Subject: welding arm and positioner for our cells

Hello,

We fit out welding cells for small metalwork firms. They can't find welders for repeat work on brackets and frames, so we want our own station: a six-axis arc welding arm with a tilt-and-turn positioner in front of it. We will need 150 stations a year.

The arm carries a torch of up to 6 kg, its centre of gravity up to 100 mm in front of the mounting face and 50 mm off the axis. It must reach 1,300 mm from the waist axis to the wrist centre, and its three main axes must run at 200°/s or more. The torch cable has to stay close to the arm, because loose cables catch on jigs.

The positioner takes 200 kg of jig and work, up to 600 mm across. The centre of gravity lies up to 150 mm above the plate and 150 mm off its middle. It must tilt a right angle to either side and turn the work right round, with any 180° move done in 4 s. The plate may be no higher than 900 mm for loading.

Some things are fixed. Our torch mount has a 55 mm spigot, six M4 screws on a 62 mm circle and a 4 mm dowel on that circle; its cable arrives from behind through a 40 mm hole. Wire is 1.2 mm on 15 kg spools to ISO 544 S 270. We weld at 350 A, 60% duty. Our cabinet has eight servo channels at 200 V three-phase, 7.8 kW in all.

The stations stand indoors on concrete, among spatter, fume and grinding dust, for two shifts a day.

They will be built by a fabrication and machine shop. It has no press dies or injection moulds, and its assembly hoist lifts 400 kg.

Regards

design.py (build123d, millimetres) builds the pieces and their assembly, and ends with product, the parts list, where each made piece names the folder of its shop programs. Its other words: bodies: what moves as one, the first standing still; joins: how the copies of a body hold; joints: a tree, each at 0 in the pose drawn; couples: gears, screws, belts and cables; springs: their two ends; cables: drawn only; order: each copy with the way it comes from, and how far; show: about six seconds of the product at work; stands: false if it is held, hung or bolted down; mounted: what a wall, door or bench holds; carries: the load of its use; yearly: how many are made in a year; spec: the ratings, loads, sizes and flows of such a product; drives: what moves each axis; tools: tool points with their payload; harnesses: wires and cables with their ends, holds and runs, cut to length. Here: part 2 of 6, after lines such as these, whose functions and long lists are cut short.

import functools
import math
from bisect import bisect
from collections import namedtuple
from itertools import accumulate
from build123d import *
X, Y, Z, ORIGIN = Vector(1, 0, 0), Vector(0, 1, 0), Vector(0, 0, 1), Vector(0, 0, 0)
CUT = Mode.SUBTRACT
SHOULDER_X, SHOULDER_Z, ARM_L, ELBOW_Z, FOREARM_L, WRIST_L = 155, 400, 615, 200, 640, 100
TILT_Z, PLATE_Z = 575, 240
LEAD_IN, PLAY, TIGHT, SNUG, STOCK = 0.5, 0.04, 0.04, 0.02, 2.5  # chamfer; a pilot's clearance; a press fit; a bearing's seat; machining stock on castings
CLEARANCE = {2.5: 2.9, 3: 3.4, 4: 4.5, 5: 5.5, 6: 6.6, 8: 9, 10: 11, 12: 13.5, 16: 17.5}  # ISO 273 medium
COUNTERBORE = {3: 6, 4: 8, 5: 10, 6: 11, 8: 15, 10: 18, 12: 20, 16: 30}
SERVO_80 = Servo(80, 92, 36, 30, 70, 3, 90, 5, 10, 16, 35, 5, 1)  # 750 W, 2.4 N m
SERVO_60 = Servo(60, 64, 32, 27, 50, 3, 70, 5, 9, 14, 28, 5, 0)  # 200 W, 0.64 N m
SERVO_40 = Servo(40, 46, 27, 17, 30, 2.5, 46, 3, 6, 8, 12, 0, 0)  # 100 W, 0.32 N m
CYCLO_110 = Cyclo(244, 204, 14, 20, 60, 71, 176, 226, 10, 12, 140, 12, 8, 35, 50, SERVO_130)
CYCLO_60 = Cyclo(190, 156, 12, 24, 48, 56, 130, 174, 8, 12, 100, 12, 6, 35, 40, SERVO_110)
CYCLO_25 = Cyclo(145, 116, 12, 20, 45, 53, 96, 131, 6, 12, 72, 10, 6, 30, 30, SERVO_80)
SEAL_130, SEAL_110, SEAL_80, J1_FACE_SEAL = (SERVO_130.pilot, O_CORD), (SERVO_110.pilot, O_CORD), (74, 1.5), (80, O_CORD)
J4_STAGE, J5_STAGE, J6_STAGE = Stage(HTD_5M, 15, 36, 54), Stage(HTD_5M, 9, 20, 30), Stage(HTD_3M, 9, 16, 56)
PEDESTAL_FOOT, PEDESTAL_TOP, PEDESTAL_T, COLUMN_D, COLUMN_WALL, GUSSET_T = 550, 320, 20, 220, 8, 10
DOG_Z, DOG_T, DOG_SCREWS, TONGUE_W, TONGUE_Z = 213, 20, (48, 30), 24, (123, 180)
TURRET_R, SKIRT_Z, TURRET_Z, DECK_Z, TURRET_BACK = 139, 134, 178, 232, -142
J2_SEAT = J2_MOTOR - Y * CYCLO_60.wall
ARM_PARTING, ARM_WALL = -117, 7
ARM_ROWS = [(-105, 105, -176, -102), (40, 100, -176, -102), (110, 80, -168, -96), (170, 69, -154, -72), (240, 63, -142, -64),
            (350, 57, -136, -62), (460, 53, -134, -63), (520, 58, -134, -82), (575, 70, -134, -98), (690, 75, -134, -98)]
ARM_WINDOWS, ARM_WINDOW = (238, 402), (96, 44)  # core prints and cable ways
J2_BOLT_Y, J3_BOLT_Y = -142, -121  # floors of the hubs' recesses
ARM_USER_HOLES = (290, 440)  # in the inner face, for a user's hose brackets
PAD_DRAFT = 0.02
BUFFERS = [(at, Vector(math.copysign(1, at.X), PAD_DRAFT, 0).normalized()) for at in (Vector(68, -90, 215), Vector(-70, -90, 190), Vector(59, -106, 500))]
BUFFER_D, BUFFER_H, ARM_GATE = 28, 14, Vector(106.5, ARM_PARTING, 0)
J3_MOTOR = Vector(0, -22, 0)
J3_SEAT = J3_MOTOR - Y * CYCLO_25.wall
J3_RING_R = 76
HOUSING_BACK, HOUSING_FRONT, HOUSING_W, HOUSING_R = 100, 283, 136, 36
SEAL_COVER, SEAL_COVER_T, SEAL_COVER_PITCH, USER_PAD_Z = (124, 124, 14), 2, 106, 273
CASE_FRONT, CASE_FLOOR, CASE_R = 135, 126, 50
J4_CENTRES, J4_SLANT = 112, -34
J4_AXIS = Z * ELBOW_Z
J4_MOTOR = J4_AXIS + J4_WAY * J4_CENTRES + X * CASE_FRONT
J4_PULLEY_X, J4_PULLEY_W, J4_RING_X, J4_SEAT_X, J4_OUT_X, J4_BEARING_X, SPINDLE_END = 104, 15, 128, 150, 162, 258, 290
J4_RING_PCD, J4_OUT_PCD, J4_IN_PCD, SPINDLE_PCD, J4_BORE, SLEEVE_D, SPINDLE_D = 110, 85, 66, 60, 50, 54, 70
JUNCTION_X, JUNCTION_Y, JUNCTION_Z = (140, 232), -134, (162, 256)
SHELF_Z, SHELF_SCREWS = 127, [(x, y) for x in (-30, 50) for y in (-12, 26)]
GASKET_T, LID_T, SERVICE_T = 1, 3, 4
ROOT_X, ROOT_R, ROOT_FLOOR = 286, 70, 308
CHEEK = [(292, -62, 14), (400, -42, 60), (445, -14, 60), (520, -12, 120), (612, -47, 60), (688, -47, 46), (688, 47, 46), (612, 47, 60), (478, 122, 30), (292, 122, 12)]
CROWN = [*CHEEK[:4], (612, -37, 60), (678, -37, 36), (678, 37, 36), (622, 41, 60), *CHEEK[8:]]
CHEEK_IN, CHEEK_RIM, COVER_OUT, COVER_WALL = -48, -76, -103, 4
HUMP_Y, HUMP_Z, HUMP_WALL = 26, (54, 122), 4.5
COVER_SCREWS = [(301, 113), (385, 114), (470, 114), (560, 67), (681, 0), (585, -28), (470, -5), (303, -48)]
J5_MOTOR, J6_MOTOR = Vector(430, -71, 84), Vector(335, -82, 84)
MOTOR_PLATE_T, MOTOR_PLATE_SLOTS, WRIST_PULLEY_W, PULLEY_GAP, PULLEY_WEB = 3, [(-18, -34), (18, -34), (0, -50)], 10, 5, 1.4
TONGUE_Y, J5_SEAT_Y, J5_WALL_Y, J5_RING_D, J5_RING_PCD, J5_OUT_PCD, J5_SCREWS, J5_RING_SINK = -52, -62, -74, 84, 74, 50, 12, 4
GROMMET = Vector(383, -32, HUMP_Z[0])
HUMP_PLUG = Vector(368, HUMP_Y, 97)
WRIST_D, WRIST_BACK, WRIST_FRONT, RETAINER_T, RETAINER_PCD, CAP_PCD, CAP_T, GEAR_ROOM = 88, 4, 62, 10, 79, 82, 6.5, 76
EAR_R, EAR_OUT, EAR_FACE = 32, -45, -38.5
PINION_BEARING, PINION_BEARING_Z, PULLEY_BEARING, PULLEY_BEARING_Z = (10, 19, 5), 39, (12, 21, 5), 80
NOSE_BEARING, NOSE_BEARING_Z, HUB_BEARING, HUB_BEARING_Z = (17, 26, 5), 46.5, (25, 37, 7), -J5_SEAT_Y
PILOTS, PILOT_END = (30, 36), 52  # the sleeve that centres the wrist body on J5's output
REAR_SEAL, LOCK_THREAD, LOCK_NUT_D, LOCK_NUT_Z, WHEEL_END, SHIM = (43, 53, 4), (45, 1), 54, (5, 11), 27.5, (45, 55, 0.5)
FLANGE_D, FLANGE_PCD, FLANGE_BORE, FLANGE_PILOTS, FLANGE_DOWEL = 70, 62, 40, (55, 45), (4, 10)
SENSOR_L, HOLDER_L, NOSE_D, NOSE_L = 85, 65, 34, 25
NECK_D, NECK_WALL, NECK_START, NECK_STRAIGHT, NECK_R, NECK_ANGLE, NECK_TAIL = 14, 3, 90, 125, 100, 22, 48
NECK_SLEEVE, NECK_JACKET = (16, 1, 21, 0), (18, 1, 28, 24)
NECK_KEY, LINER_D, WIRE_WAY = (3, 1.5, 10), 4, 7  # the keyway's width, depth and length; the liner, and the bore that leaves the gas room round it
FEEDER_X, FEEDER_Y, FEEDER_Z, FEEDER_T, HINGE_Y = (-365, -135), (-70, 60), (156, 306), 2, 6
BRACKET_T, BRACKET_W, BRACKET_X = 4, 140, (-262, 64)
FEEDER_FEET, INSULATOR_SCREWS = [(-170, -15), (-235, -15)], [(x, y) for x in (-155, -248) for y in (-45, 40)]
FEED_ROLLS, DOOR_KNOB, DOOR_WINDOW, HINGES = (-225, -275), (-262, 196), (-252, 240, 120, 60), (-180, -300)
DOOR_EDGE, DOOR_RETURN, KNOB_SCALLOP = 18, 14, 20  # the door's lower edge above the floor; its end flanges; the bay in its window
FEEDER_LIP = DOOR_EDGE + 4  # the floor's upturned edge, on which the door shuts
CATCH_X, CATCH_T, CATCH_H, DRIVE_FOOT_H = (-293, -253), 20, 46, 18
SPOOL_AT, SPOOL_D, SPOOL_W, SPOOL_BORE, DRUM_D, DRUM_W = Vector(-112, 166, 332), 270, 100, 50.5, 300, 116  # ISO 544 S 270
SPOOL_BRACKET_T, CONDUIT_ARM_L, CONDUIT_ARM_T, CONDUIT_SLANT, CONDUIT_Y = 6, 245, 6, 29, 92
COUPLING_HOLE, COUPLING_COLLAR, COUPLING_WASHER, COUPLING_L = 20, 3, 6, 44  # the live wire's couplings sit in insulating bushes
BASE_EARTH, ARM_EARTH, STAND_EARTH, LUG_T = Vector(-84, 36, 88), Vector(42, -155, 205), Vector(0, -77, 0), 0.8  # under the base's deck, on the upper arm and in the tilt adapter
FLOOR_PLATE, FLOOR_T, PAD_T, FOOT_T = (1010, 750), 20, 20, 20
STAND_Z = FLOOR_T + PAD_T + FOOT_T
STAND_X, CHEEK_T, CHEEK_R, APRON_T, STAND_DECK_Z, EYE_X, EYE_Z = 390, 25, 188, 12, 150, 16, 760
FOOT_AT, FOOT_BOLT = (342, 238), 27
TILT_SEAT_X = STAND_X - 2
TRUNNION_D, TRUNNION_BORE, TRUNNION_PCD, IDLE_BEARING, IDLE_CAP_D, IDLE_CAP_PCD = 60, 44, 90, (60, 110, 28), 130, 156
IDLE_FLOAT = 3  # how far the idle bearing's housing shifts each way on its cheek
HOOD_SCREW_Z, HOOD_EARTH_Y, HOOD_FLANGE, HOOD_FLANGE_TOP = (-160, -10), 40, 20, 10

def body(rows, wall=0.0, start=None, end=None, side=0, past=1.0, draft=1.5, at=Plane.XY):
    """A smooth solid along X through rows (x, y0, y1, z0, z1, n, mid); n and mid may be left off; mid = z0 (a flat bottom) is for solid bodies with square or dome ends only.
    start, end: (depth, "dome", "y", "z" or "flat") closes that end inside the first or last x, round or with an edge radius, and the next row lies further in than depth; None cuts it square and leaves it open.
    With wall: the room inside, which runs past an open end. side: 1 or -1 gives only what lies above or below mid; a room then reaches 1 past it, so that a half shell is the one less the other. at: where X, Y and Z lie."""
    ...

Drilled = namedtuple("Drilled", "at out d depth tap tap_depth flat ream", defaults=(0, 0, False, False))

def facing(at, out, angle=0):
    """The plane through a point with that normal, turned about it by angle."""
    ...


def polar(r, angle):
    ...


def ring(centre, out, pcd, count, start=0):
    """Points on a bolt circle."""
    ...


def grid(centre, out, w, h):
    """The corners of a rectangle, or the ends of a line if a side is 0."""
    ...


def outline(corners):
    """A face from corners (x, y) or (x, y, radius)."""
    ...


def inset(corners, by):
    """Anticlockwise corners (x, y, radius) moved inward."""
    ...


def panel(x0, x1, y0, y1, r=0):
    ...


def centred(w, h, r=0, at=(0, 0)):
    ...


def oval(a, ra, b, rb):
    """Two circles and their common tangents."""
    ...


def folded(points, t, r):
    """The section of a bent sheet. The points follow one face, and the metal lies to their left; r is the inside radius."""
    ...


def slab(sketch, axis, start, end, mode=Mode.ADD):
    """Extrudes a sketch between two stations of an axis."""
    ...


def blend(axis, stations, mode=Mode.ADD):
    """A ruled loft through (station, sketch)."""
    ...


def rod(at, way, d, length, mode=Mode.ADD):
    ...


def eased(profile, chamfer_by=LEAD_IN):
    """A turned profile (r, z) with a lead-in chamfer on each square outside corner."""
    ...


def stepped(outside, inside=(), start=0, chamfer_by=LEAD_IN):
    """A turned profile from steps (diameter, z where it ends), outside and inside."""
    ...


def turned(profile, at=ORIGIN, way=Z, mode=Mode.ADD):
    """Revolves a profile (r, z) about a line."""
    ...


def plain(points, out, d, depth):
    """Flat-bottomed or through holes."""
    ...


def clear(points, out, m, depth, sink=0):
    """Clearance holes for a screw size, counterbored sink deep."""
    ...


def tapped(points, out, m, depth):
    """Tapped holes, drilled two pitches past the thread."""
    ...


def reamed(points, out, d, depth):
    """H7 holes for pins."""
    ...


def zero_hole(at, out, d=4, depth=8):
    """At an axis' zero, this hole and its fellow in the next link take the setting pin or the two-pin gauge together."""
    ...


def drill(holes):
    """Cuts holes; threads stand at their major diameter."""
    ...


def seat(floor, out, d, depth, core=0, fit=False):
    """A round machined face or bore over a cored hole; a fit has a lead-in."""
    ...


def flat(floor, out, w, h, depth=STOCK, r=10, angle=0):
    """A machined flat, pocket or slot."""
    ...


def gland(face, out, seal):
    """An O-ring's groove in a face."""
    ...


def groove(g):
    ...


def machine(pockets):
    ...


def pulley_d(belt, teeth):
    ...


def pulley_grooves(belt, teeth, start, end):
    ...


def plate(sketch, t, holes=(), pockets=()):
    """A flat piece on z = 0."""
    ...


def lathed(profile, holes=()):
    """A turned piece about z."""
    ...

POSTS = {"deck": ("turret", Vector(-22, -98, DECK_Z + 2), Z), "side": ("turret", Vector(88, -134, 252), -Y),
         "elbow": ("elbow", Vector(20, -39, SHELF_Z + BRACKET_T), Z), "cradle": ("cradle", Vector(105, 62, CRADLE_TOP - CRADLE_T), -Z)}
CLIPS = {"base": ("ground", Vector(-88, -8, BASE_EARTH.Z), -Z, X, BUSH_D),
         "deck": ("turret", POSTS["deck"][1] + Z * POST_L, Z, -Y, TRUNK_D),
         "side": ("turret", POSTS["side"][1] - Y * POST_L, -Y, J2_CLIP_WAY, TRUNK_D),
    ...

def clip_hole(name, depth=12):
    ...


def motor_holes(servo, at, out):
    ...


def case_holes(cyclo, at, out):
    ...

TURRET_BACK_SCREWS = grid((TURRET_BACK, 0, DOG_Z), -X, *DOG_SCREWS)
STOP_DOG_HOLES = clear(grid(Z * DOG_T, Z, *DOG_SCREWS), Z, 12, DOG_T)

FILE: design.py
def make_stop_dog():
    """Hangs behind the turret and meets the block's horn 1.5 degrees past J1's limits; in a runaway its tongue bends and takes up the arm's energy."""
    tip, root = (z - DOG_Z for z in TONGUE_Z)
    half = [(TONGUE_W / 2, tip, 2), (TONGUE_W / 2, root, 6), (42, root, 6), (42, 32, 6)]
    return plate(outline(half + [(-x, y, r) for x, y, r in half[::-1]]), DOG_T, STOP_DOG_HOLES)


# ================================================================ upper arm
ARM_PLANE = Plane(ORIGIN, x_dir=Z, z_dir=Y)
J2_FACE_Y, J3_FACE_Y = J2_SEAT.Y - CYCLO_60.face, J3_SEAT.Y - CYCLO_25.face
UPPER_ARM_POCKETS = [seat((0, J2_FACE_Y + 6, 0), Y, 164, 13), seat((0, J2_FACE_Y, 0), Y, CYCLO_60.carrier, 6, fit=True),
                     seat((0, J3_FACE_Y + 5, ARM_L), Y, 124, 9), seat((0, J3_FACE_Y, ARM_L), Y, CYCLO_25.carrier, 5, fit=True),
                     seat((0, J2_BOLT_Y, 0), -Y, 126, STOCK), seat((0, J3_BOLT_Y, ARM_L), -Y, 94, STOCK)]
UPPER_ARM_HOLES = (clear(ring((0, J2_BOLT_Y, 0), -Y, CYCLO_60.out_pcd, CYCLO_60.out_n), -Y, 12, 27)
                   + clear(ring((0, J3_BOLT_Y, ARM_L), -Y, CYCLO_25.out_pcd, CYCLO_25.out_n), -Y, 10, 17)
                   + [h for at, out in BUFFERS for h in tapped([at], out, 8, 18)] + clip_hole("arm low") + clip_hole("arm high") + tapped([ARM_EARTH], -Y, 6, 20)
                   + tapped([(0, -61, z) for z in ARM_USER_HOLES], Y, 10, 12) + zero_hole(ARM_GATE + Y * 8, X) + zero_hole((-ARM_ROWS[-1][1], ARM_PARTING, ARM_L), -X, depth=10))

UPPER_ARM_TOOLING = [Drilled(Vector(side * x, y, z), -Y, 8.5, depth) for x, y, z, depth in ((52, -174, 78, 76), (36, -135, 550, 48)) for side in (-1, 1)]


def arm_rows(rows):
    return [(z, -half, half, outer, inner, (7, 5), ARM_PARTING) for z, half, outer, inner in rows]


@functools.cache
def upper_arm_skin():
    """The arm's outside, with its bosses and the recesses of its two hubs."""
    with BuildPart() as part:
        add(body(arm_rows(ARM_ROWS), start=(ARM_ROWS[0][1], "z"), end=(ARM_ROWS[-1][1], "z"), at=ARM_PLANE))
        for at in [*(at for at, _ in BUFFERS), ARM_GATE]:  # the last pad takes the foundry's gate
            inward, top = -math.copysign(1, at.X), at.Y + 16
            blend(Y, [(y, centred(26, 38 - abs(y - ARM_PARTING) / 16, 5, (at.X + inward * (13 + PAD_DRAFT * (abs(y - ARM_PARTING) - at.Y + ARM_PARTING)), at.Z)))
                      for y in (ARM_PARTING - 14, ARM_PARTING, top)])
        for at in (CLIPS["arm low"][1], CLIPS["arm high"][1], ARM_EARTH):
            turned([(0, -18), (14, -18), (10, 0), (0, 0)], at, -Y)
        turned([(0, STOCK), (72, STOCK, 8), (84, 50), (0, 50)], (0, J2_BOLT_Y, 0), -Y, CUT)
        turned([(0, STOCK), (52, STOCK, 4), (58, 25), (0, 25)], (0, J3_BOLT_Y, ARM_L), -Y, CUT)
    return part.part


@functools.cache
def upper_arm_core():
    """The room inside, with the two windows that carry it in the mould."""
    with BuildPart() as part:
        add(body(arm_rows(ARM_ROWS[2:8]), ARM_WALL, past=0, at=ARM_PLANE))
        length, width = ARM_WINDOW
        for z in ARM_WINDOWS:
            blend(Y, [(-190, centred(width - 4, length - 4, 18, (0, z))), (ARM_PARTING + 4, centred(width, length, 20, (0, z)))])
    return part.part


def make_upper_arm():
    with BuildPart() as part:
        add(upper_arm_skin())
        add(upper_arm_core(), mode=CUT)
        machine(UPPER_ARM_POCKETS)
        drill(UPPER_ARM_HOLES + UPPER_ARM_TOOLING)
    return part.part


# ================================================================ elbow
def j4_at(x):
    return J4_AXIS + X * x


def belt_case(inner=False):
    """The outline of J4's belt case as (y, z), or of the room in it."""
    motor = (J4_MOTOR.Y, J4_MOTOR.Z)
    return oval((0, ELBOW_Z), 62, motor, CASE_R - 5) if inner else oval((0, ELBOW_Z), HOUSING_W / 2 + 5, motor, CASE_R + 5)


def belt_cover_screws(x):
    motor = J4_MOTOR + X * (x - CASE_FRONT)
    return ([j4_at(x) + Vector(0, *polar(67.5, J4_SLANT + a)) for a in (79, 145, 215, 281)]
            + [motor + Vector(0, *polar(CASE_R, J4_SLANT + a)) for a in (-70, 0, 70)])


JUNCTION_MID = Vector(sum(JUNCTION_X) / 2, JUNCTION_Y, sum(JUNCTION_Z) / 2)
JUNCTION_SCREWS = grid(JUNCTION_MID, -Y, 76, 78)
J3_PLUGS = grid(J3_MOTOR, Y, 0, 100)
SEAL_COVER_SCREWS = grid(j4_at(HOUSING_FRONT), X, SEAL_COVER_PITCH, SEAL_COVER_PITCH)
J4_MOTOR_FLOOR = J4_MOTOR + X * (CASE_FLOOR - CASE_FRONT)
J4_MOTOR_SCREWS = ring(J4_MOTOR_FLOOR, X, SERVO_60.pcd, 4, 45 + J4_SLANT)
CASE_WALL = CASE_FRONT - CASE_FLOOR
ELBOW_POCKETS = [seat(j4_at(J4_SEAT_X), -X, 122, J4_SEAT_X - CASE_FLOOR + STOCK, 92),
                 seat(j4_at(J4_SEAT_X + 28), -X, 100, 28, 92, True), seat(J4_MOTOR_FLOOR, -X, 83, STOCK),
                 flat(J4_MOTOR + X, -X, 54.4, 50.4, CASE_WALL + 1, 25.2, -J4_SLANT),
                 *[flat(p + X * (CASE_WALL + 1), -X, 9.5, 5.5, CASE_WALL + 1, 2.75, -J4_SLANT) for p in J4_MOTOR_SCREWS],
                 flat(j4_at(HOUSING_FRONT), X, 130, 130)._replace(core=60), seat(j4_at(J4_BEARING_X), X, 90 - SNUG, HOUSING_FRONT - J4_BEARING_X, 80, True),
                 seat(J3_SEAT, -Y, 2 * J3_RING_R + 2, STOCK, 108), seat(J3_SEAT + Y * 13, -Y, CYCLO_25.body, 13, 40, True),
                 seat(J3_MOTOR, Y, 124, STOCK, 40), seat(J3_MOTOR - Y * 4, Y, SERVO_80.pilot, 4, 40, True),
                 flat(JUNCTION_MID, -Y, 102, 104)]
ELBOW_GLAND = gland(J3_MOTOR, Y, SEAL_80)
ELBOW_HOLES = (case_holes(CYCLO_25, J3_SEAT, -Y) + motor_holes(SERVO_80, J3_MOTOR, Y) + tapped(J3_PLUGS, Y, 6, 19)
               + tapped(ring(j4_at(J4_SEAT_X), -X, J4_RING_PCD, 8, 22.5), -X, 5, 11) + tapped(belt_cover_screws(HOUSING_BACK), -X, 4, 10)
               + tapped(JUNCTION_SCREWS, -Y, 4, 11) + tapped([(x, y, SHELF_Z) for x, y in SHELF_SCREWS], Z, 8, 19)
               + tapped([POSTS["elbow"][1] - Z * BRACKET_T], Z, 6, 12) + clip_hole("shelf", 11)
               + tapped(SEAL_COVER_SCREWS, X, 4, 12) + tapped(grid((170, -44, USER_PAD_Z), Z, 90, 30), Z, 6, 10)
               + zero_hole(J3_SEAT + Vector(-J3_RING_R, 10, 0), -X) + zero_hole(j4_at(HOUSING_FRONT - 7) + Y * SEAL_COVER[0] / 2, Y))

ELBOW_TOOLING = [Drilled(Vector(x, J3_MOTOR.Y - 3, z), Y, 8, 24) for x, z in ((-36, 86), (92, 30), (82, 96))]


@functools.cache
def elbow_casting():
    """J3's ring, the web, J4's barrel with its belt case, the junction box and the feeder's shelf."""
    with BuildPart() as part:
        blend(X, [(x, centred(HOUSING_W - 2 * less, HOUSING_W - 2 * less, r, (0, ELBOW_Z)))
                  for x, less, r in ((CASE_FRONT - 12, 2, 58), (CASE_FRONT + 12, 0, HOUSING_R), (HOUSING_FRONT - 26, 0, HOUSING_R), (HOUSING_FRONT - 15, 3, HOUSING_R))])
        slab(centred(*SEAL_COVER, (0, ELBOW_Z)), X, HOUSING_FRONT - 18, HOUSING_FRONT + STOCK)
        blend(Y, [(HOUSING_W / 2 + out, panel(150 + out, 245 - out, 192 + out, 230 - out, 6)) for out in (-1, 3)])  # raised panel on the barrel's side
        with BuildPart() as case:
            slab(belt_case(), X, HOUSING_BACK, CASE_FRONT)
            fillet(case.faces().sort_by(Axis.X)[-1].edges(), 5)
        with BuildPart() as junction:
            slab(panel(*JUNCTION_X, *JUNCTION_Z, 7), Y, JUNCTION_Y - STOCK, -20)
            for x0, x1 in ((104, 138), (204, 226)):  # pads for a user's brackets
                slab(panel(x0, x1, -67, -21, 4), Z, 235, USER_PAD_Z)
        turned([(0, -STOCK), (60, -STOCK), (60, 0), (J3_RING_R, 0, 6), (J3_RING_R, CYCLO_25.wall + STOCK), (0, CYCLO_25.wall + STOCK)], J3_MOTOR, -Y)
        slab(outline([(48, -54), (135, 62, 80), (235, 142), (235, 160), (104, 160), (104, 120, 8), (-42, 120), (-70, 20)]), Y, J3_SEAT.Y + 3, J3_MOTOR.Y - 3)
        slab(panel(-45, 68, J3_SEAT.Y, 38, 10), Z, SHELF_Z - 16, SHELF_Z)
        slab(outline([(-30, 72), (32, SHELF_Z - 15), (-30, SHELF_Z - 15)]), X, -20, -10)
        slab(panel(104, 134, 66, 96, 4), Y, -120, -40)  # lug for J3's buffer
        slab(belt_case(inner=True), X, HOUSING_BACK, CASE_FLOOR - STOCK, CUT)
        turned([(0, 110), (58, 110), (58, J4_SEAT_X - STOCK), (47.5, J4_SEAT_X - STOCK), (47.5, 172), (59, 184, 5), (59, 240, 5), (42, 252), (42, 290), (0, 290)], J4_AXIS, X, CUT)
        slab(centred(76, 78, 22, (JUNCTION_MID.X, JUNCTION_MID.Z)), Y, JUNCTION_Y - STOCK, -70, CUT)
        rod(J3_MOTOR + Y * STOCK, -Y, 40, 40, CUT)
        rod(J3_SEAT - Y * STOCK, Y, CYCLO_25.body - 2 * STOCK, 13, CUT)
        rod((30, -15, 98), -Y, 30, 45, CUT)  # way for the J3 and J4 motors' leads
    return part.part


def make_elbow_housing():
    with BuildPart() as part:
        add(elbow_casting())
        machine(ELBOW_POCKETS)
        groove(ELBOW_GLAND)
        drill(ELBOW_HOLES + ELBOW_TOOLING)
    return part.part


def belt_cover_holes(t):
    return plain([(p.Y, p.Z, t) for p in belt_cover_screws(0)], Z, CLEARANCE[4], t)


def make_belt_cover():
    return plate(belt_case(), LID_T, belt_cover_holes(LID_T) + plain([(0, ELBOW_Z, LID_T)], Z, SLEEVE_D + 2, LID_T))


def make_seal_cover():
    """Keeps spatter off J4's lip seal."""
    holes = plain(grid(Z * SEAL_COVER_T, Z, SEAL_COVER_PITCH, SEAL_COVER_PITCH), Z, CLEARANCE[4], SEAL_COVER_T)
    return plate(centred(*SEAL_COVER), SEAL_COVER_T, holes + plain([Z * SEAL_COVER_T], Z, SPINDLE_D + 2, SEAL_COVER_T))


def make_belt_gasket():
    with BuildPart() as part:
        with BuildSketch():
            add(belt_case())
            add(belt_case(inner=True), mode=CUT)
        extrude(amount=GASKET_T)
        drill(belt_cover_holes(GASKET_T))
    return part.part


def make_service_cover():
    """Closes the junction box, roofs the harness's branches behind it and carries their clip."""
    outer, top = JUNCTION_Y - SERVICE_T, JUNCTION_Z[1] + 2
    with BuildPart() as part:
        slab(outline([(0, 132, 6), (70, 132, 10), (120, JUNCTION_Z[0], 10), (JUNCTION_X[1], JUNCTION_Z[0], 7), (JUNCTION_X[1], JUNCTION_Z[1], 7),
                      (JUNCTION_X[0], JUNCTION_Z[1], 3), (JUNCTION_X[0], top - 14), (134, top - 14), (134, top - 10), (44, top - 10), (44, 168, 6), (0, 168, 6)]), Y, outer, JUNCTION_Y)
        slab(folded([(-78, top), (outer, top), (outer, top - 10)], SERVICE_T, SERVICE_T), X, 44, 134)
        drill(plain([p - Y * SERVICE_T for p in JUNCTION_SCREWS], -Y, CLEARANCE[4], SERVICE_T) + plain([CLIPS["elbow"][1]], -Y, CLEARANCE[6], SERVICE_T))
    return part.part


SPINDLE_L = SPINDLE_END - J4_OUT_X
J4_PILOT = 58  # centres the spindle in the reducer's output
J4_SPINDLE_PROFILE = stepped([(J4_PILOT - SNUG / 2, 0), (96, 10), (74, J4_BEARING_X - J4_OUT_X), (SPINDLE_D + SNUG / 2, SPINDLE_L)], [(SLEEVE_D, 22), (J4_BORE, SPINDLE_L)], -3.5)
J4_SPINDLE_HOLES = clear(ring(ORIGIN, -Z, J4_OUT_PCD, 8), -Z, 5, 10) + tapped(ring(Z * SPINDLE_L, Z, SPINDLE_PCD, 8, 22.5), Z, 5, 14)
SLEEVE_L = 90
J4_SLEEVE_PROFILE = stepped([(SLEEVE_D, 6), (59, 8.5), (SLEEVE_D + 2 * TIGHT, SLEEVE_L)], [(J4_BORE - 1, SLEEVE_L)])  # the belt cover traps its collar
J4_PULLEY_PROFILE = stepped([(pulley_d(J4_STAGE.belt, J4_STAGE.large), J4_PULLEY_W + 2)], [(56, J4_PULLEY_W), (76, J4_PULLEY_W + 2)])
J4_PULLEY_HOLES = clear(ring(ORIGIN, -Z, J4_IN_PCD, 6), -Z, 4, J4_PULLEY_W, 5)


def make_j4_spindle():
    return lathed(J4_SPINDLE_PROFILE, J4_SPINDLE_HOLES)


def make_j4_sleeve():
    return lathed(J4_SLEEVE_PROFILE)


def toothed_pulley(profile, stage, holes=()):
    with BuildPart() as part:
        turned(profile)
        pulley_grooves(stage.belt, stage.large, 0, max(z for _, z in profile))
        drill(holes)
    return part.part


def make_j4_pulley():
    return toothed_pulley(J4_PULLEY_PROFILE, J4_STAGE, J4_PULLEY_HOLES)


# ================================================================ forearm
def wrist_at(y):
    return Vector(FOREARM_L, y, 0)


def plate_screws(motor):
    return [motor + Vector(x, 0, z) for x, z in MOTOR_PLATE_SLOTS]


def cheek_room():
    """The belts' room inside the cheek's rim and its screw bosses."""
    with BuildSketch() as room:
        add(outline(inset(CHEEK, 5.5)))
        with Locations(*COVER_SCREWS):
            Circle(6, mode=CUT)
    return room.sketch.face()


FOREARM_POCKETS = [flat((J6_MOTOR.X, J6_MOTOR.Y, 42), -Y, 70, 46), flat((533, CHEEK_RIM, 36), -Y, 326, 184),
                   flat((335, CHEEK_RIM, 96), -Y, 100, 68), flat((345, CHEEK_RIM, -24), -Y, 120, 92), flat((288, CHEEK_RIM, 42), -Y, 28, 80),
                   flat((J5_MOTOR.X, J5_MOTOR.Y, 66), -Y, 66, 90, r=8),
                   flat(wrist_at(TONGUE_Y) + X * 8, Y, 110, 130), seat(wrist_at(J5_SEAT_Y), Y, J5_RING_D, TONGUE_Y - J5_SEAT_Y, 28, True),
                   seat(wrist_at(J5_SEAT_Y - HUB_BEARING[2]), Y, HUB_BEARING[1], HUB_BEARING[2], 28, True), seat(wrist_at(J5_WALL_Y - 1), Y, HUB_BEARING[1] - 3, 6, 28),
                   seat(X * ROOT_X, -X, 2 * ROOT_R + 4, STOCK, 44), seat(X * SPINDLE_END, -X, SPINDLE_D + 0.1, SPINDLE_END - ROOT_X, 44, True),
                   seat(X * (ROOT_FLOOR + 3), -X, J4_BORE, ROOT_FLOOR + 3 - SPINDLE_END, 44)]
FOREARM_HOLES = (clear(ring(X * SPINDLE_END, -X, SPINDLE_PCD, 8, 22.5), -X, 5, 19) + tapped([(x, CHEEK_RIM, z) for x, z in COVER_SCREWS], -Y, 4, 11)
                 + tapped(plate_screws(J5_MOTOR) + plate_screws(J6_MOTOR), -Y, 4, 11)
                 + clear(ring(wrist_at(CHEEK_RIM), -Y, J5_RING_PCD, J5_SCREWS, 15), -Y, 4, 15, J5_RING_SINK)
                 + zero_hole((ROOT_X + 9, ROOT_R - 1, 0), Y) + zero_hole(wrist_at(J5_SEAT_Y - 7) + Z * CHEEK[6][1], Z, 3, 6)
                 + [Drilled(GROMMET, -Z, 20, 8), Drilled(HUMP_PLUG, Y, 14, 6)])

FOREARM_PLUGS = [Vector(x, CHEEK_IN, z) for x, z in ((345, -20), (383, 40), (485, 8), (567, 0))]
FOREARM_TOOLING = [hole._replace(depth=CHEEK_IN - J5_WALL_Y) for hole in tapped(FOREARM_PLUGS, Y, 6, 8)]


def hump_section(y, z0, z1):
    """Across the hump: flat below, with a long bevel on its upper edge."""
    bevel = min(24, (y - CHEEK_IN + 6) / 2)
    return outline([(-62, z0), (y, z0, 4), (y, z1 - 0.5 * bevel, 4), (y - bevel, z1, 6), (-62, z1)])


@functools.cache
def forearm_casting():
    """The root flange, one cheek for both belts, and the hump for the wrist's motors."""
    rim, (low, top), room = CHEEK_RIM - STOCK, HUMP_Z, cheek_room()
    with BuildPart() as part:
        blend(Y, [(rim, outline(CHEEK)), (CHEEK_IN - 4, outline(CHEEK)), (CHEEK_IN - 1, outline(inset(CHEEK, 1.5))), (CHEEK_IN, outline(inset(CHEEK, 5)))])
        blend(X, [(294, hump_section(HUMP_Y - 22, low + 4, top - 4)), (306, hump_section(HUMP_Y, low, top)), (464, hump_section(HUMP_Y, low, top)),
                  (484, hump_section(HUMP_Y - 20, low, top - 7)), (512, hump_section(CHEEK_IN + 12, low - 14, top - 24)), (556, hump_section(CHEEK_IN + 9, 4, 72))])
        turned([(0, ROOT_X - STOCK), (ROOT_R - 1, ROOT_X - STOCK), (ROOT_R - 1, 304, 5), (52, 314, 10), (46, 324, 3), (0, 324)], way=X)
        blend(X, [(300, panel(-56, 22, -63, -44, 6)), (345, panel(-56, -16, -51, -38, 5)), (408, panel(-56, -44, -34, -25, 3))])  # rib under the cable
        with BuildPart(mode=CUT):  # toward the wrist the floor thickens to a solid tongue
            slab(room, Y, rim, CHEEK_IN - 6)
            slab(outline([(462, CHEEK_IN - 6), (525, J5_WALL_Y), (700, J5_WALL_Y), (700, CHEEK_IN - 6)]), Z, -70, 130, CUT)
        slab(centred(58, 38, 6, (J5_MOTOR.X, 42)), Y, CHEEK_IN - 2, J5_MOTOR.Y - STOCK)
        slab(centred(56, 36, 6, (J6_MOTOR.X, 42)), Y, CHEEK_IN - 2, J6_MOTOR.Y - STOCK)
        slab(centred(110, 130, 10, (FOREARM_L + 8, 0)), Y, TONGUE_Y + STOCK, 0, CUT)
        rod(wrist_at(J5_SEAT_Y + STOCK), Y, J5_RING_D - 2 * STOCK, 20, CUT)
        slab(panel(310, 458, low + 6, 107, 4), Y, COVER_OUT, HUMP_Y - HUMP_WALL, CUT)
        slab(outline([(450, COVER_OUT), (498, COVER_OUT), (498, -30, 10), (477, 2, 10), (450, 20)]), Z, low + 7, 96, CUT)
        rod(wrist_at(-40), -Y, 28, 40, CUT)
        rod(FOREARM_PLUGS[-1] - Y * 20, -Y, 16, 10, CUT)
        turned([(0, 280), (22.5, 280), (22.5, ROOT_FLOOR), (36, ROOT_FLOOR), (38, 326), (0, 326)], way=X, mode=CUT)
    return part.part


def make_forearm():
    with BuildPart() as part:
        add(forearm_casting())
        machine(FOREARM_POCKETS)
        drill(FOREARM_HOLES + FOREARM_TOOLING)
    return part.part


COVER_RIM = CHEEK_RIM - GASKET_T
COVER_SCREW_Y = COVER_RIM - 8
FOREARM_COVER_POCKETS = [flat((490, COVER_RIM, 30), Y, 410, 200)]
FOREARM_COVER_HOLES = clear([(x, COVER_OUT, z) for x, z in COVER_SCREWS], -Y, 4, 30, COVER_SCREW_Y - COVER_OUT)


@functools.cache
def forearm_cover_casting():
    rim = COVER_RIM + STOCK
    with BuildPart() as part:
        blend(Y, [(rim, outline(CHEEK)), (COVER_SCREW_Y - 1, outline(inset(CHEEK, 0.3))), (COVER_OUT + 3, outline(inset(CROWN, 3))), (COVER_OUT, outline(inset(CROWN, 8)))])
        with BuildPart(mode=CUT):
            blend(Y, [(rim, outline(inset(CHEEK, 5))), (COVER_SCREW_Y + 1, outline(inset(CHEEK, 5.3))), (COVER_OUT + COVER_WALL, outline(inset(CROWN, 8)))])
            for x, z in COVER_SCREWS:
                rod((x, rim, z), -Y, 14, 28, CUT)
    return part.part


def make_forearm_cover():
    with BuildPart() as part:
        add(forearm_cover_casting())
        machine(FOREARM_COVER_POCKETS)
        drill(FOREARM_COVER_HOLES)
    return part.part


def make_forearm_gasket():
    room = cheek_room()
    with BuildPart() as part:
        with BuildSketch():
            add(outline(CHEEK))
            add(room, mode=CUT)
            with Locations(*COVER_SCREWS):
                Circle(CLEARANCE[4] / 2, mode=CUT)
        extrude(amount=GASKET_T)
    return part.part


def make_motor_plate():
    """Carries a wrist motor; its slots set the belt's tension."""
    with BuildPart() as part:
        with BuildSketch():
            add(outline([(-22, 22, 4), (-22, -20, 4), (-28, -26, 4), (-28, -42, 4), (-12, -58, 4), (12, -58, 4), (28, -42, 4), (28, -26, 4), (22, -20, 4), (22, 22, 4)]))
            Circle(SERVO_40.pilot / 2 + 0.15, mode=CUT)
            with PolarLocations(SERVO_40.pcd / 2, 4, 45):
                Circle(CLEARANCE[3] / 2, mode=CUT)
            with Locations(*MOTOR_PLATE_SLOTS):
                SlotOverall(8.5, CLEARANCE[4], mode=CUT)
        extrude(amount=MOTOR_PLATE_T)
    return part.part


J5_PULLEY_Z, J6_PULLEY_Z, HUB_FLAT, J5_GRUB_Z = PULLEY_GAP - J5_MOTOR.Y, PULLEY_GAP - J6_MOTOR.Y, 12, 3
J6_SEAT_D, J6_SEAT_L, J6_KEY, J6_KEYSEAT, J6_KEYWAY = 10, 7.2, (3, 6), 3.2, 6.4  # DIN 6885, 3 x 3
J5_PULLEY_PROFILE = stepped([(pulley_d(J5_STAGE.belt, J5_STAGE.large), WRIST_PULLEY_W)], [(HUB_BEARING[0], WRIST_PULLEY_W - 1), (PULLEY_BEARING[1] - 2, WRIST_PULLEY_W)])
J6_PULLEY_PROFILE = stepped([(pulley_d(J6_STAGE.belt, J6_STAGE.large), WRIST_PULLEY_W)], [(J6_SEAT_D, J6_SEAT_L), (14, WRIST_PULLEY_W)], chamfer_by=0.2)
J5_PULLEY_HOLES = [h for way in (-X, Y) for h in tapped([way * pulley_d(J5_STAGE.belt, J5_STAGE.large) / 2 + Z * J5_GRUB_Z], way, 3, 12.5)]


def make_j5_pulley():
    return toothed_pulley(J5_PULLEY_PROFILE, J5_STAGE, J5_PULLEY_HOLES)


def make_j6_pulley():
    with BuildPart() as part:
        add(toothed_pulley(J6_PULLEY_PROFILE, J6_STAGE))
        slab(panel(0, J6_KEYWAY, -J6_KEY[0] / 2, J6_KEY[0] / 2), Z, 0, WRIST_PULLEY_W, CUT)
    return part.part


# ================================================================ wrist; turned pieces count z from the wrist's centre
PINION_BORES, PINION_STEP = (6, 8), 36.5
J6_SHAFT_END = J6_PULLEY_Z + J6_SEAT_L - 0.2
J6_SHAFT_PROFILE = stepped([(PINION_BORES[0] - SNUG, PINION_STEP), (PINION_BORES[1] - SNUG, PINION_BEARING_Z), (PINION_BEARING[0] + SNUG / 4, PINION_BEARING_Z + PINION_BEARING[2]),
                            (PULLEY_BEARING[0] + SNUG / 4, J6_PULLEY_Z), (J6_SEAT_D - SNUG / 2, J6_SHAFT_END)], start=29.5, chamfer_by=0.2)
PINION_FLAT, WHEEL_FLAT = 2.3, 21.7  # from the axis to the flats that drive the bevel gears
J6_SHAFT_FLATS = [flat((J6_KEYSEAT, 0, J6_PULLEY_Z + 4.5), X, J6_KEY[0], 11, 3, J6_KEY[0] / 2), flat((PINION_FLAT, 0, 31.5), X, 10, 8, 1, 2)]
J6_SHAFT_HOLES = tapped([Z * J6_SHAFT_END], Z, 4, 9)
PILOT_SLEEVE_PROFILE = stepped([(PILOTS[0] - SNUG / 2, -EAR_OUT), (PILOTS[1] - SNUG / 2, PILOT_END)],
                               [(PINION_BEARING[1] - SNUG / 2, PINION_BEARING_Z + PINION_BEARING[2]), (PINION_BEARING[1] - 2, NOSE_BEARING_Z - 1),
                                (NOSE_BEARING[1] - 2, NOSE_BEARING_Z), (NOSE_BEARING[1] - SNUG / 2, PILOT_END)], PINION_BEARING_Z, 0.3)


def make_j6_shaft():
    with BuildPart() as part:
        turned(J6_SHAFT_PROFILE)
        machine(J6_SHAFT_FLATS)
        drill(J6_SHAFT_HOLES)
    return part.part


def make_pilot_sleeve():
    """Centres the wrist body on J5's output, and carries the pinion's bearing and the wave generator's inner one."""
    return lathed(PILOT_SLEEVE_PROFILE)


# The gear cap is screwed to the barrel all round, and its hood over the pinion to the ear
CAP_BACK, CAP_BORE, CAP_SPIGOT_L, PINION_HOOD_END, PINION_HOOD_TOP, PINION_HOOD_FOOT = WRIST_BACK - CAP_T, 46, 1.5, -19, -26, EAR_FACE + 4.5
CAP_SCREWS = [X * WRIST_BACK + Vector(0, *polar(CAP_PCD / 2, 27 + 54 * k)) for k in range(-3, 3)]

EAR_SCREWS = [Vector(-11, EAR_FACE, z) for z in (-18, 18)]
GUIDE_SCREWS = [X * CAP_BACK + Vector(0, *polar(CAP_PCD / 2, a)) for a in (-108, 0, 108)]
WRIST_PORT = Vector(23, 0, -WRIST_D / 2)
WRIST_POCKETS = [seat(X * 26, X, 61, WRIST_FRONT - 26), seat(X * (WRIST_FRONT - 8), X, 66, 8, 60, True),
                 seat(X * 27, -X, GEAR_ROOM, 27 - WRIST_BACK, 0, True)._replace(lead_in=0.3), seat(X * 35, -X, 65 - SNUG / 2, 8, 60, True),
                 seat(Y * (EAR_OUT + 10.5), -Y, PILOTS[0], 10.5, 0, True)]
WRIST_HOLES = (tapped(ring(Y * EAR_OUT, -Y, J5_OUT_PCD, J5_SCREWS, 15), -Y, 3, 13.5) + tapped(ring(X * WRIST_FRONT, X, RETAINER_PCD, 6), X, 3, 8)
               + tapped(CAP_SCREWS, -X, 2.5, 7) + tapped([p + Y * (EAR_OUT - EAR_FACE) for p in EAR_SCREWS], -Y, 2.5, 8)
               + tapped([WRIST_PORT], -Z, 6, 9) + zero_hole((0, (EAR_OUT + EAR_FACE) / 2, EAR_R), Z, 3, 5))


def wrist_section():
    """Across the wrist body, as (y, z): a barrel with a flat toward the cheek."""
    with BuildSketch() as sketch:
        Circle(WRIST_D / 2)
        add(panel(EAR_OUT, 0, -EAR_R, EAR_R))
        fillet(sketch.vertices().group_by(Axis.X)[1], 10)
    return sketch.sketch.face()


def make_wrist_body():
    section_face = wrist_section()
    with BuildPart() as part:
        slab(section_face, X, WRIST_BACK, WRIST_FRONT)
        slab(outline([(WRIST_BACK, -EAR_R), (WRIST_BACK, EAR_R), (-EAR_R, EAR_R, EAR_R), (-EAR_R, -EAR_R, EAR_R)]), Y, EAR_OUT, EAR_FACE)
        machine(WRIST_POCKETS)
        drill(WRIST_HOLES)
    return part.part


GEAR_CAP_POCKETS = [seat(X * WRIST_BACK, X, GEAR_ROOM - 4, CAP_SPIGOT_L), flat((WRIST_BACK, EAR_FACE + 2, 0), X, 20, PILOTS[0], CAP_SPIGOT_L, 8),
                    seat(X * (CAP_BACK - 0.5), X, CAP_BORE, CAP_T + 0.5), seat(X * (WRIST_BACK - REAR_SEAL[2]), X, REAR_SEAL[1], REAR_SEAL[2], CAP_BORE, True),
                    seat(Y * (PINION_HOOD_TOP - 2.3), -Y, 21, PINION_HOOD_TOP - 2.3 - EAR_FACE)]
GEAR_CAP_HOLES = clear(CAP_SCREWS, X, 2.5, CAP_T) + clear(EAR_SCREWS, -Y, 2.5, PINION_HOOD_FOOT - EAR_FACE) + tapped(GUIDE_SCREWS, -X, 2.5, CAP_T + 1)


def gear_cap_outline(cut_at=EAR_FACE):
    """As (y, z): the barrel's circle, cut off at the ear."""
    with BuildSketch() as sketch:
        Circle(WRIST_D / 2)
        add(panel(-WRIST_D, cut_at, -WRIST_D, WRIST_D), mode=CUT)
    return sketch.sketch.face()


def pinion_hood_outline(cut_at=EAR_FACE):
    half = [(cut_at, -21, 0), (PINION_HOOD_FOOT, -21, 0), (PINION_HOOD_FOOT, -12.5, 3.2), (PINION_HOOD_TOP, -12.5, 2)]
    return outline(half + [(y, -z, r) for y, z, r in half[::-1]])


def make_gear_cap():
    """Closes the bevel gears' grease room and is bedded on barrel and ear with liquid gasket; its spigot and its seal's H7 bore are cut in one clamping."""
    with BuildPart() as part:
        slab(gear_cap_outline(), X, CAP_BACK, WRIST_BACK)
        slab(pinion_hood_outline(), X, PINION_HOOD_END, CAP_BACK)
        rod(X * WRIST_BACK, X, GEAR_ROOM - PLAY, CAP_SPIGOT_L)
        machine(GEAR_CAP_POCKETS)
        drill(GEAR_CAP_HOLES)
    return part.part


GUIDE_D, GUIDE_BORE, GUIDE_MOUTH, GUIDE_BEND, GUIDE_END, GUIDE_ARM_T, SWIVEL_LUG = FLANGE_BORE - 1.6, 27, -11, 25, 88, 6, 6


def make_cable_guide():
    """Stands still in the turning flange, along J6: its bell mouth takes the torch cable's bending off the power pin, and its slot holds the torch swivel's lug."""
    bore, rim, spigot, arm = GUIDE_BORE / 2, GUIDE_BORE / 2 + GUIDE_BEND, CAP_BORE / 2 - 0.15, CAP_BACK - GUIDE_ARM_T
    with BuildPart() as part:
        turned([(bore, GUIDE_END), (bore, GUIDE_MOUTH, GUIDE_BEND), (rim, GUIDE_MOUTH), (rim, CAP_BACK), (spigot, CAP_BACK), (spigot, CAP_BACK + 2),
                (GUIDE_D / 2, CAP_BACK + 2), (GUIDE_D / 2, GUIDE_END)])
        fillet(part.edges().group_by(Axis.Z)[0], 4)
        slab(panel(-rim - 1, PINION_HOOD_TOP + 0.5, -rim, rim), Z, GUIDE_MOUTH, CAP_BACK, CUT)  # a flat beside the pinion's hood
        for p in GUIDE_SCREWS:
            slab(oval((p.Y * 0.8, p.Z * 0.8), 4, (p.Y, p.Z), 3), Z, arm, CAP_BACK)
        slab(panel(0, GUIDE_D, -SWIVEL_LUG / 2 - 0.2, SWIVEL_LUG / 2 + 0.2), Z, GUIDE_END - 14, GUIDE_END, CUT)
        drill(plain([(p.Y, p.Z, arm) for p in GUIDE_SCREWS], -Z, CLEARANCE[2.5], GUIDE_ARM_T))
    return part.part


RETAINER_PROFILE = stepped([(WRIST_D + 2, RETAINER_T)], [(61, 3), (68, RETAINER_T)])
RETAINER_HOLES = clear(ring(Z * RETAINER_T, Z, RETAINER_PCD, 6), Z, 3, RETAINER_T, 3.5)
RETAINER_ZERO = zero_hole((0, WRIST_D / 2 + 1, RETAINER_T / 2), Y, 3, 5)
SPACER_PROFILE = stepped([(55, 19)], [(50.1, 19)], chamfer_by=0.3)
# The lock nut clamps wheel, shim, inner rings and spacer against the flange's shoulder; the shim is picked to set the gears' backlash
TOOL_FLANGE_PROFILE = stepped([(REAR_SEAL[0], LOCK_NUT_Z[0] - 0.5), (LOCK_THREAD[0], WHEEL_END + 1), (50 + SNUG / 2, WRIST_FRONT), (55, 76), (FLANGE_D, WRIST_L)],
                              [(FLANGE_BORE, WRIST_L - 7), (FLANGE_PILOTS[1], WRIST_L - 3), (FLANGE_PILOTS[0], WRIST_L)], 0.5, 0.4)
TOOL_FLANGE_FLAT = flat((WHEEL_FLAT, 0, 14), X, 26, 26, 1.5, 5)
LOCK_THREAD_Z = (LOCK_NUT_Z[0] - 0.5, LOCK_NUT_Z[1] + 1.5)
TOOL_FLANGE_HOLES = tapped(ring(Z * WRIST_L, Z, FLANGE_PCD, 6, 30), Z, 4, 10)
TOOL_FLANGE_PINS = reamed([(FLANGE_PCD / 2, 0, WRIST_L)], Z, FLANGE_DOWEL[0], FLANGE_DOWEL[1] / 2) + zero_hole((0, FLANGE_D / 2, 81), Y, 3, 5)
LOCK_NUT_HOLES = [Drilled(p, -Z, 2.5, 3) for p in ring(Z * LOCK_NUT_Z[0], -Z, (LOCK_NUT_D + LOCK_THREAD[0]) / 2, 4)]  # for a pin spanner


def lock_nut_profile(bore=LOCK_THREAD[0]):
    (back, front), mouth = LOCK_NUT_Z, LOCK_THREAD[0] / 2 + 0.3
    sink = mouth - bore / 2
    return eased([(mouth, back), (LOCK_NUT_D / 2, back), (LOCK_NUT_D / 2, front), (mouth, front), (bore / 2, front - sink), (bore / 2, back + sink)], 0.3)


def make_lock_nut():
    return lathed(lock_nut_profile(), LOCK_NUT_HOLES)


def make_bearing_retainer():
    return lathed(RETAINER_PROFILE, RETAINER_HOLES + RETAINER_ZERO)


def make_bearing_spacer():
    return lathed(SPACER_PROFILE)


def make_tool_flange():
    with BuildPart() as part:
        turned(TOOL_FLANGE_PROFILE)
        machine([TOOL_FLANGE_FLAT])
        drill(TOOL_FLANGE_HOLES + TOOL_FLANGE_PINS)
    return part.part


# ================================================================ torch
# The swan neck is the torch maker's exchange part: a silvered current tube, an insulating sleeve and a dead jacket, which come bent as one.
# The mount's split clamp carries the current into it, and a key there clocks it.
JACKET_BORE = NECK_JACKET[0] + 0.1
TORCH_HOLDER_PROFILE = eased([(NOSE_D / 2, 0), (19.5, 0), (19.5, 3), (22, 6), (22, 46), (12, HOLDER_L), (JACKET_BORE / 2, HOLDER_L), (JACKET_BORE / 2, NOSE_L + 1), (NOSE_D / 2, NOSE_L + 1)])
NECK_SCREWS, HOLDER_SCREW_Z = [Vector(11, -4, z) for z in (10, 20)], 39  # the clamp's screws lie deep in the holder, out of a finger's reach
TORCH_HOLDER_HOLES = [Drilled(Vector(p.X, -22, p.Z), -Y, 8, 16) for p in NECK_SCREWS] + tapped([(0, -22, HOLDER_SCREW_Z)], -Y, 6, 15)
NECK_END = Pos(0, -NECK_R, NECK_STRAIGHT) * Rot(NECK_ANGLE, 0, 0) * Pos(0, NECK_R, NECK_TAIL)
TIP_HOLDER_HOLE = plain([NECK_END.position], Plane(NECK_END).z_dir, 10, 12)
NECK_KEYWAY = flat((NECK_KEY[1] - NECK_D / 2, 0, NECK_KEY[2] / 2 - 1), -X, NECK_KEY[0], NECK_KEY[2] + 2, NECK_KEY[1], NECK_KEY[0] / 2)


def make_torch_holder():
    return lathed(TORCH_HOLDER_PROFILE, TORCH_HOLDER_HOLES)


def neck_tube(d, wall, rear=0, front=0):
    with BuildPart() as part:
        with BuildLine(Plane.YZ):
            Line((0, rear), (0, NECK_STRAIGHT))
            bow = CenterArc((-NECK_R, NECK_STRAIGHT), NECK_R, 0, NECK_ANGLE)
            Line(bow @ 1, bow @ 1 + (bow % 1) * (NECK_TAIL - front))
        with BuildSketch(Plane.XY.offset(rear)):
            Circle(d / 2)
            Circle(d / 2 - wall, mode=CUT)
        sweep()
    return part.part


def make_torch_neck():
    with BuildPart() as part:
        add(neck_tube(NECK_D, NECK_WALL))
        drill(TIP_HOLDER_HOLE)
        machine([NECK_KEYWAY])
    return part.part


def make_neck_jacket():
    return neck_tube(*NECK_JACKET)


# ================================================================ wire feeder, in the elbow's frame
FEEDER_INLETS = {"wire": (0, ELBOW_Z, COUPLING_HOLE), "current": (-43, 184, 25), "gas": (34, 240, 12), "control": (-30, 272, 16)}  # y, z, hole
HINGE_SCREWS = [[Vector(x + dx, HINGE_Y + side * 10, FEEDER_Z[1]) for x in HINGES for dx in (-11, 11)] for side in (-1, 1)]
FEEDER_CASE_HOLES, FEEDER_DOOR_HOLES = (plain(points, Z, CLEARANCE[3], FEEDER_T) for points in HINGE_SCREWS)
INSULATOR_Z = SHELF_Z + BRACKET_T
FEEDER_INSULATOR, FOOT_SINK = (-260, -142, -58, 52), 18
FEEDER_INSULATOR_HOLES = (tapped([(x, y, INSULATOR_Z) for x, y in INSULATOR_SCREWS], -Z, 6, 14)
                          + plain([(x, y, INSULATOR_Z) for x, y in FEEDER_FEET], -Z, COUNTERBORE[8], FOOT_SINK)
                          + clear([(x, y, INSULATOR_Z) for x, y in FEEDER_FEET], -Z, 6, FEEDER_Z[0] - INSULATOR_Z))


CATCH_SCREWS = [Vector(CATCH_X[0] + x, FEEDER_Y[1] - 2 * FEEDER_T - CATCH_T / 2, FEEDER_Z[0]) for x in (6, 22)]
CATCH_REBATE = flat((sum(CATCH_X) / 2, FEEDER_Y[1] - 3 * FEEDER_T, FEEDER_Z[0] + FEEDER_LIP / 2), Y, 60, FEEDER_LIP + 2, 2 * FEEDER_T, 6)
DOOR_CATCH_HOLES = tapped([p + Z * FEEDER_T for p in CATCH_SCREWS], -Z, 4, 12) + tapped([(DOOR_KNOB[0], FEEDER_Y[1] - FEEDER_T, DOOR_KNOB[1])], Y, 6, 14)


def make_door_catch():
    """Stands on the case's floor, clear of the live wire drive, and reaches over the lip to take the door's knob."""
    face, floor = FEEDER_Y[1] - FEEDER_T, FEEDER_Z[0] + FEEDER_T
    with BuildPart() as part:
        slab(panel(*CATCH_X, face - CATCH_T, face), Z, floor, floor + CATCH_H)
        machine([CATCH_REBATE])
        drill(DOOR_CATCH_HOLES)
    return part.part


def make_feeder_bracket():
    half, top = BRACKET_W / 2, SHELF_Z + BRACKET_T
    with BuildPart() as part:
        slab(panel(*BRACKET_X, -half + 8, half - 8), Z, SHELF_Z, top)
        slab(folded([(half, top - 26), (half, top), (-half, top), (-half, top - 26)], BRACKET_T, BRACKET_T), X, BRACKET_X[0], -4)
        drill(plain([(x, y, top) for x, y in SHELF_SCREWS], Z, CLEARANCE[8], BRACKET_T)
              + plain([(x, y, top) for x, y in INSULATOR_SCREWS] + [POSTS["elbow"][1]], Z, CLEARANCE[6], BRACKET_T))
    return part.part


def make_feeder_insulator():
    with BuildPart() as part:
        slab(panel(*FEEDER_INSULATOR), Z, INSULATOR_Z, FEEDER_Z[0])
        drill(FEEDER_INSULATOR_HOLES)
    return part.part


def make_feeder_case():
    """A back wall with floor, roof and two ends folded from it; with the door shut on the floor's lip, no gap lets a finger in."""
    (x0, x1), (y0, y1), (z0, z1), t = FEEDER_X, FEEDER_Y, FEEDER_Z, FEEDER_T
    edge, relief = y1 - t - 0.5, 2 * t + 1
    with BuildPart() as part:
        slab(folded([(x0, edge), (x0, y0), (x1, y0), (x1, edge)], t, t), Z, z0 + relief, z1 - relief)
        slab(outline([(28, z1), (y1, z1 - 28), (y1, z1)]), X, x0, x1, CUT)
        slab(folded([(HINGE_Y - 1, z1), (y0, z1), (y0, z0), (y1 - t, z0), (y1 - t, z0 + FEEDER_LIP)], t, t), X, x0 + relief, x1 - relief)
        drill(plain([(x1, 0, ELBOW_Z)], X, 38, t) + [h for y, z, d in FEEDER_INLETS.values() for h in plain([(x0, y, z)], -X, d, t)]
              + plain([(x, y, z0) for x, y in FEEDER_FEET], -Z, CLEARANCE[6], t) + plain([CLIPS["case"][1]], -Y, CLEARANCE[6], t)
              + plain(CATCH_SCREWS, -Z, CLEARANCE[4], t) + FEEDER_CASE_HOLES)
    return part.part


def make_feeder_door():
    y, (bottom, top), t = FEEDER_Y[1], FEEDER_Z, FEEDER_T
    x0, x1 = FEEDER_X[0] - 2 * t - 0.5, FEEDER_X[1] + 2 * t + 0.5
    with BuildSketch() as window:
        add(centred(*DOOR_WINDOW[2:], 6, DOOR_WINDOW[:2]))
        with Locations(DOOR_KNOB):
            Circle(KNOB_SCALLOP, mode=CUT)
    with BuildPart() as part:
        slab(folded([(y, bottom + DOOR_EDGE), (y, top - 22), (34, top), (HINGE_Y + 1, top)], t, t), X, *FEEDER_X)
        slab(folded([(x1, y - DOOR_RETURN), (x1, y), (x0, y), (x0, y - DOOR_RETURN)], t, t), Z, bottom + DOOR_EDGE, top - 30)
        slab(window.sketch.face(), Y, y - t, y, CUT)
        drill(plain([(DOOR_KNOB[0], y, DOOR_KNOB[1])], Y, CLEARANCE[6], t) + FEEDER_DOOR_HOLES)
    return part.part


def make_feeder_window():
    return plate(centred(DOOR_WINDOW[2] + 16, DOOR_WINDOW[3] + 10, 6), 2)


# ================================================================ spool holder
SPOOL_AXLE_L = 58
SPOOL_AXLE_PROFILE = stepped([(50, 4), (30, SPOOL_AXLE_L)])
SPOOL_AXLE_HOLES = tapped(grid(ORIGIN, -Z, 0, 16), -Z, 6, 18) + tapped([Z * SPOOL_AXLE_L], Z, 10, 22)


def make_spool_bracket():
    """An angle from the turret's back to the spool's side, in the turret's frame."""
    back, side, t = TURRET_BACK - SPOOL_BRACKET_T, SPOOL_AT.Y, SPOOL_BRACKET_T
    with BuildPart() as part:
        slab(folded([(back + 20, side), (back, side), (back, -48)], t, 8), Z, 172, 262)
        slab(outline([(back + 20, 172), (-92, 172, 10), (-70, SPOOL_AT.Z + 30, 20), (back + 20, SPOOL_AT.Z + 30, 10)]), Y, side - t, side)
        drill(plain([p - X * t for p in TURRET_BACK_SCREWS], -X, CLEARANCE[12], t)
              + plain([SPOOL_PLANE.from_local_coords(p) for p in grid(ORIGIN, Z, 0, 16)], Y, CLEARANCE[6], t))
    return part.part


SPOOL_PLANE = facing(SPOOL_AT, Y, 180 + CONDUIT_SLANT)


def make_conduit_arm():
    t = CONDUIT_ARM_T
    with BuildPart() as part:
        slab(folded([(-30, 0), (CONDUIT_ARM_L, 0), (CONDUIT_ARM_L, CONDUIT_Y + 22)], t, t), Y, -22, 22)
        drill(plain(grid(ORIGIN, -Z, 0, 16), -Z, CLEARANCE[6], t) + plain([(CONDUIT_ARM_L, 0, CONDUIT_Y)], X, COUPLING_HOLE, t))
    return part.part


COUPLING_BUSH_PROFILE = stepped([(COUPLING_HOLE - 0.2, -COUPLING_COLLAR), (28, 0)], [(16.2, 0)], -8.5, 0.3)
COUPLING_WASHER_PROFILE = stepped([(28, COUPLING_WASHER)], [(COUPLING_HOLE, COUPLING_WASHER - 2), (16.2, COUPLING_WASHER)], chamfer_by=0.3)


def make_coupling_bush():
    return lathed(COUPLING_BUSH_PROFILE)


def make_coupling_washer():
    return lathed(COUPLING_WASHER_PROFILE)


def make_spool_axle():
    return lathed(SPOOL_AXLE_PROFILE, SPOOL_AXLE_HOLES)


# ================================================================ positioner: floor plate and stand
FLOOR_ANCHORS = grid(Z * FLOOR_T, Z, 950, 650) + grid(Z * FLOOR_T, Z, 0, 650) + grid(Z * FLOOR_T, Z, 910, 0)
FLOOR_PLATE_HOLES = clear(FLOOR_ANCHORS, Z, 16, FLOOR_T)
PAD_HOLES = tapped([(FOOT_BOLT, 0, PAD_T)], Z, 16, PAD_T + 4)
FOOT_HOLES = clear([(FOOT_BOLT, 0, FOOT_T)], Z, 16, FOOT_T) + tapped([(-FOOT_BOLT, 0, FOOT_T)], Z, 12, FOOT_T + 4)


def make_floor_plate():
    return plate(centred(*FLOOR_PLATE, 8), FLOOR_T, FLOOR_PLATE_HOLES)


def make_floor_pad():
    return plate(panel(-56, 78, -82, 62, 5), PAD_T, PAD_HOLES)


def make_stand_foot():
    return plate(outline([(-52, -72, 4), (54, -72, 4), (54, 26, 16), (-52, 26, 16)]), FOOT_T, FOOT_HOLES)


def make_foot_gusset():
    return plate(outline([(0, 0), (54, 0), (54, 6), (6, 66), (0, 66)]), GUSSET_T)


# The cheeks have their origin on the tilt axis, and their outer face on top. The stand is welded with a mandrel through both.
# Only the drive cheek has a seat, which alone sets the tilt axis; the idle cheek's hole clears the bearing's housing.
P1_ZERO = Vector(124, 85)
CHEEK_SEAT = CHEEK_T - (STAND_X - TILT_SEAT_X)
DRIVE_CHEEK_POCKETS = [seat(Z * CHEEK_SEAT, Z, CYCLO_110.flange + 4, CHEEK_T - CHEEK_SEAT, 194), seat(-Z * 0.5, Z, CYCLO_110.body, CHEEK_SEAT + 0.5, 194, True)]
DRIVE_CHEEK_HOLES = tapped(ring(Z * CHEEK_T, Z, CYCLO_110.pcd, CYCLO_110.n, 15), Z, CYCLO_110.m, CHEEK_T + 3) + clear(ring(Z * CHEEK_T, Z, 268, 4), Z, 8, CHEEK_T)  # with tooling holes
IDLE_CHEEK_HOLES = zero_hole(P1_ZERO + Z * CHEEK_T, Z, 8, CHEEK_T) + tapped(ring(Z * CHEEK_T, Z, IDLE_CAP_PCD, 6), Z, 8, CHEEK_T + 3)


def cheek_blank(bore):
    with BuildPart() as part:
        with BuildSketch():
            add(outline([(-CHEEK_R, STAND_Z - TILT_Z), (CHEEK_R, STAND_Z - TILT_Z), (CHEEK_R, CHEEK_R, CHEEK_R), (-CHEEK_R, CHEEK_R, CHEEK_R)]))
            Circle(bore / 2, mode=CUT)
        extrude(amount=CHEEK_T)
    return part.part


def make_drive_cheek():
    with BuildPart() as part:
        add(cheek_blank(DRIVE_CHEEK_POCKETS[0].core))
        machine(DRIVE_CHEEK_POCKETS)
        drill(DRIVE_CHEEK_HOLES)
    return part.part


def make_idle_cheek():
    with BuildPart() as part:
        add(cheek_blank(IDLE_CAP_D + 2 * IDLE_FLOAT))
        drill(IDLE_CHEEK_HOLES)
    return part.part


# The two eyes lift the positioner without its floor plate: 345 kg, or 275 kg along the drive side's sling at 45 degrees
EYE_LUG_HOLES = tapped([(EYE_X, 0, CHEEK_T)], Z, 10, CHEEK_T + 3)


def make_eye_lug():
    return plate(outline([(0, -20), (EYE_X + 20, -20, 20), (EYE_X + 20, 20, 20), (0, 20)]), CHEEK_T, EYE_LUG_HOLES)


def make_apron():
    half = [(200, STAND_Z + 10, 5), (215, STAND_Z, 5), (STAND_X, STAND_Z, 0), (STAND_X, 555, 4), (350, 555, 6), (232, 195, 150)]
    return plate(outline(half + [(-x, z, r) for x, z, r in half[::-1]]), APRON_T)


def make_stand_deck():
    return plate(centred(2 * (STAND_X - CHEEK_T), 2 * CHEEK_R), 6)


HOOD_LUG = (30, 12, 190)
HOOD_LUG_HOLES = tapped([(3, HOOD_LUG[1] / 2, 20 + z - HOOD_SCREW_Z[0]) for z in HOOD_SCREW_Z], Y, 5, 14)
HOOD_TAB_L = 24  # under the screws in the drive hood's slanted facets
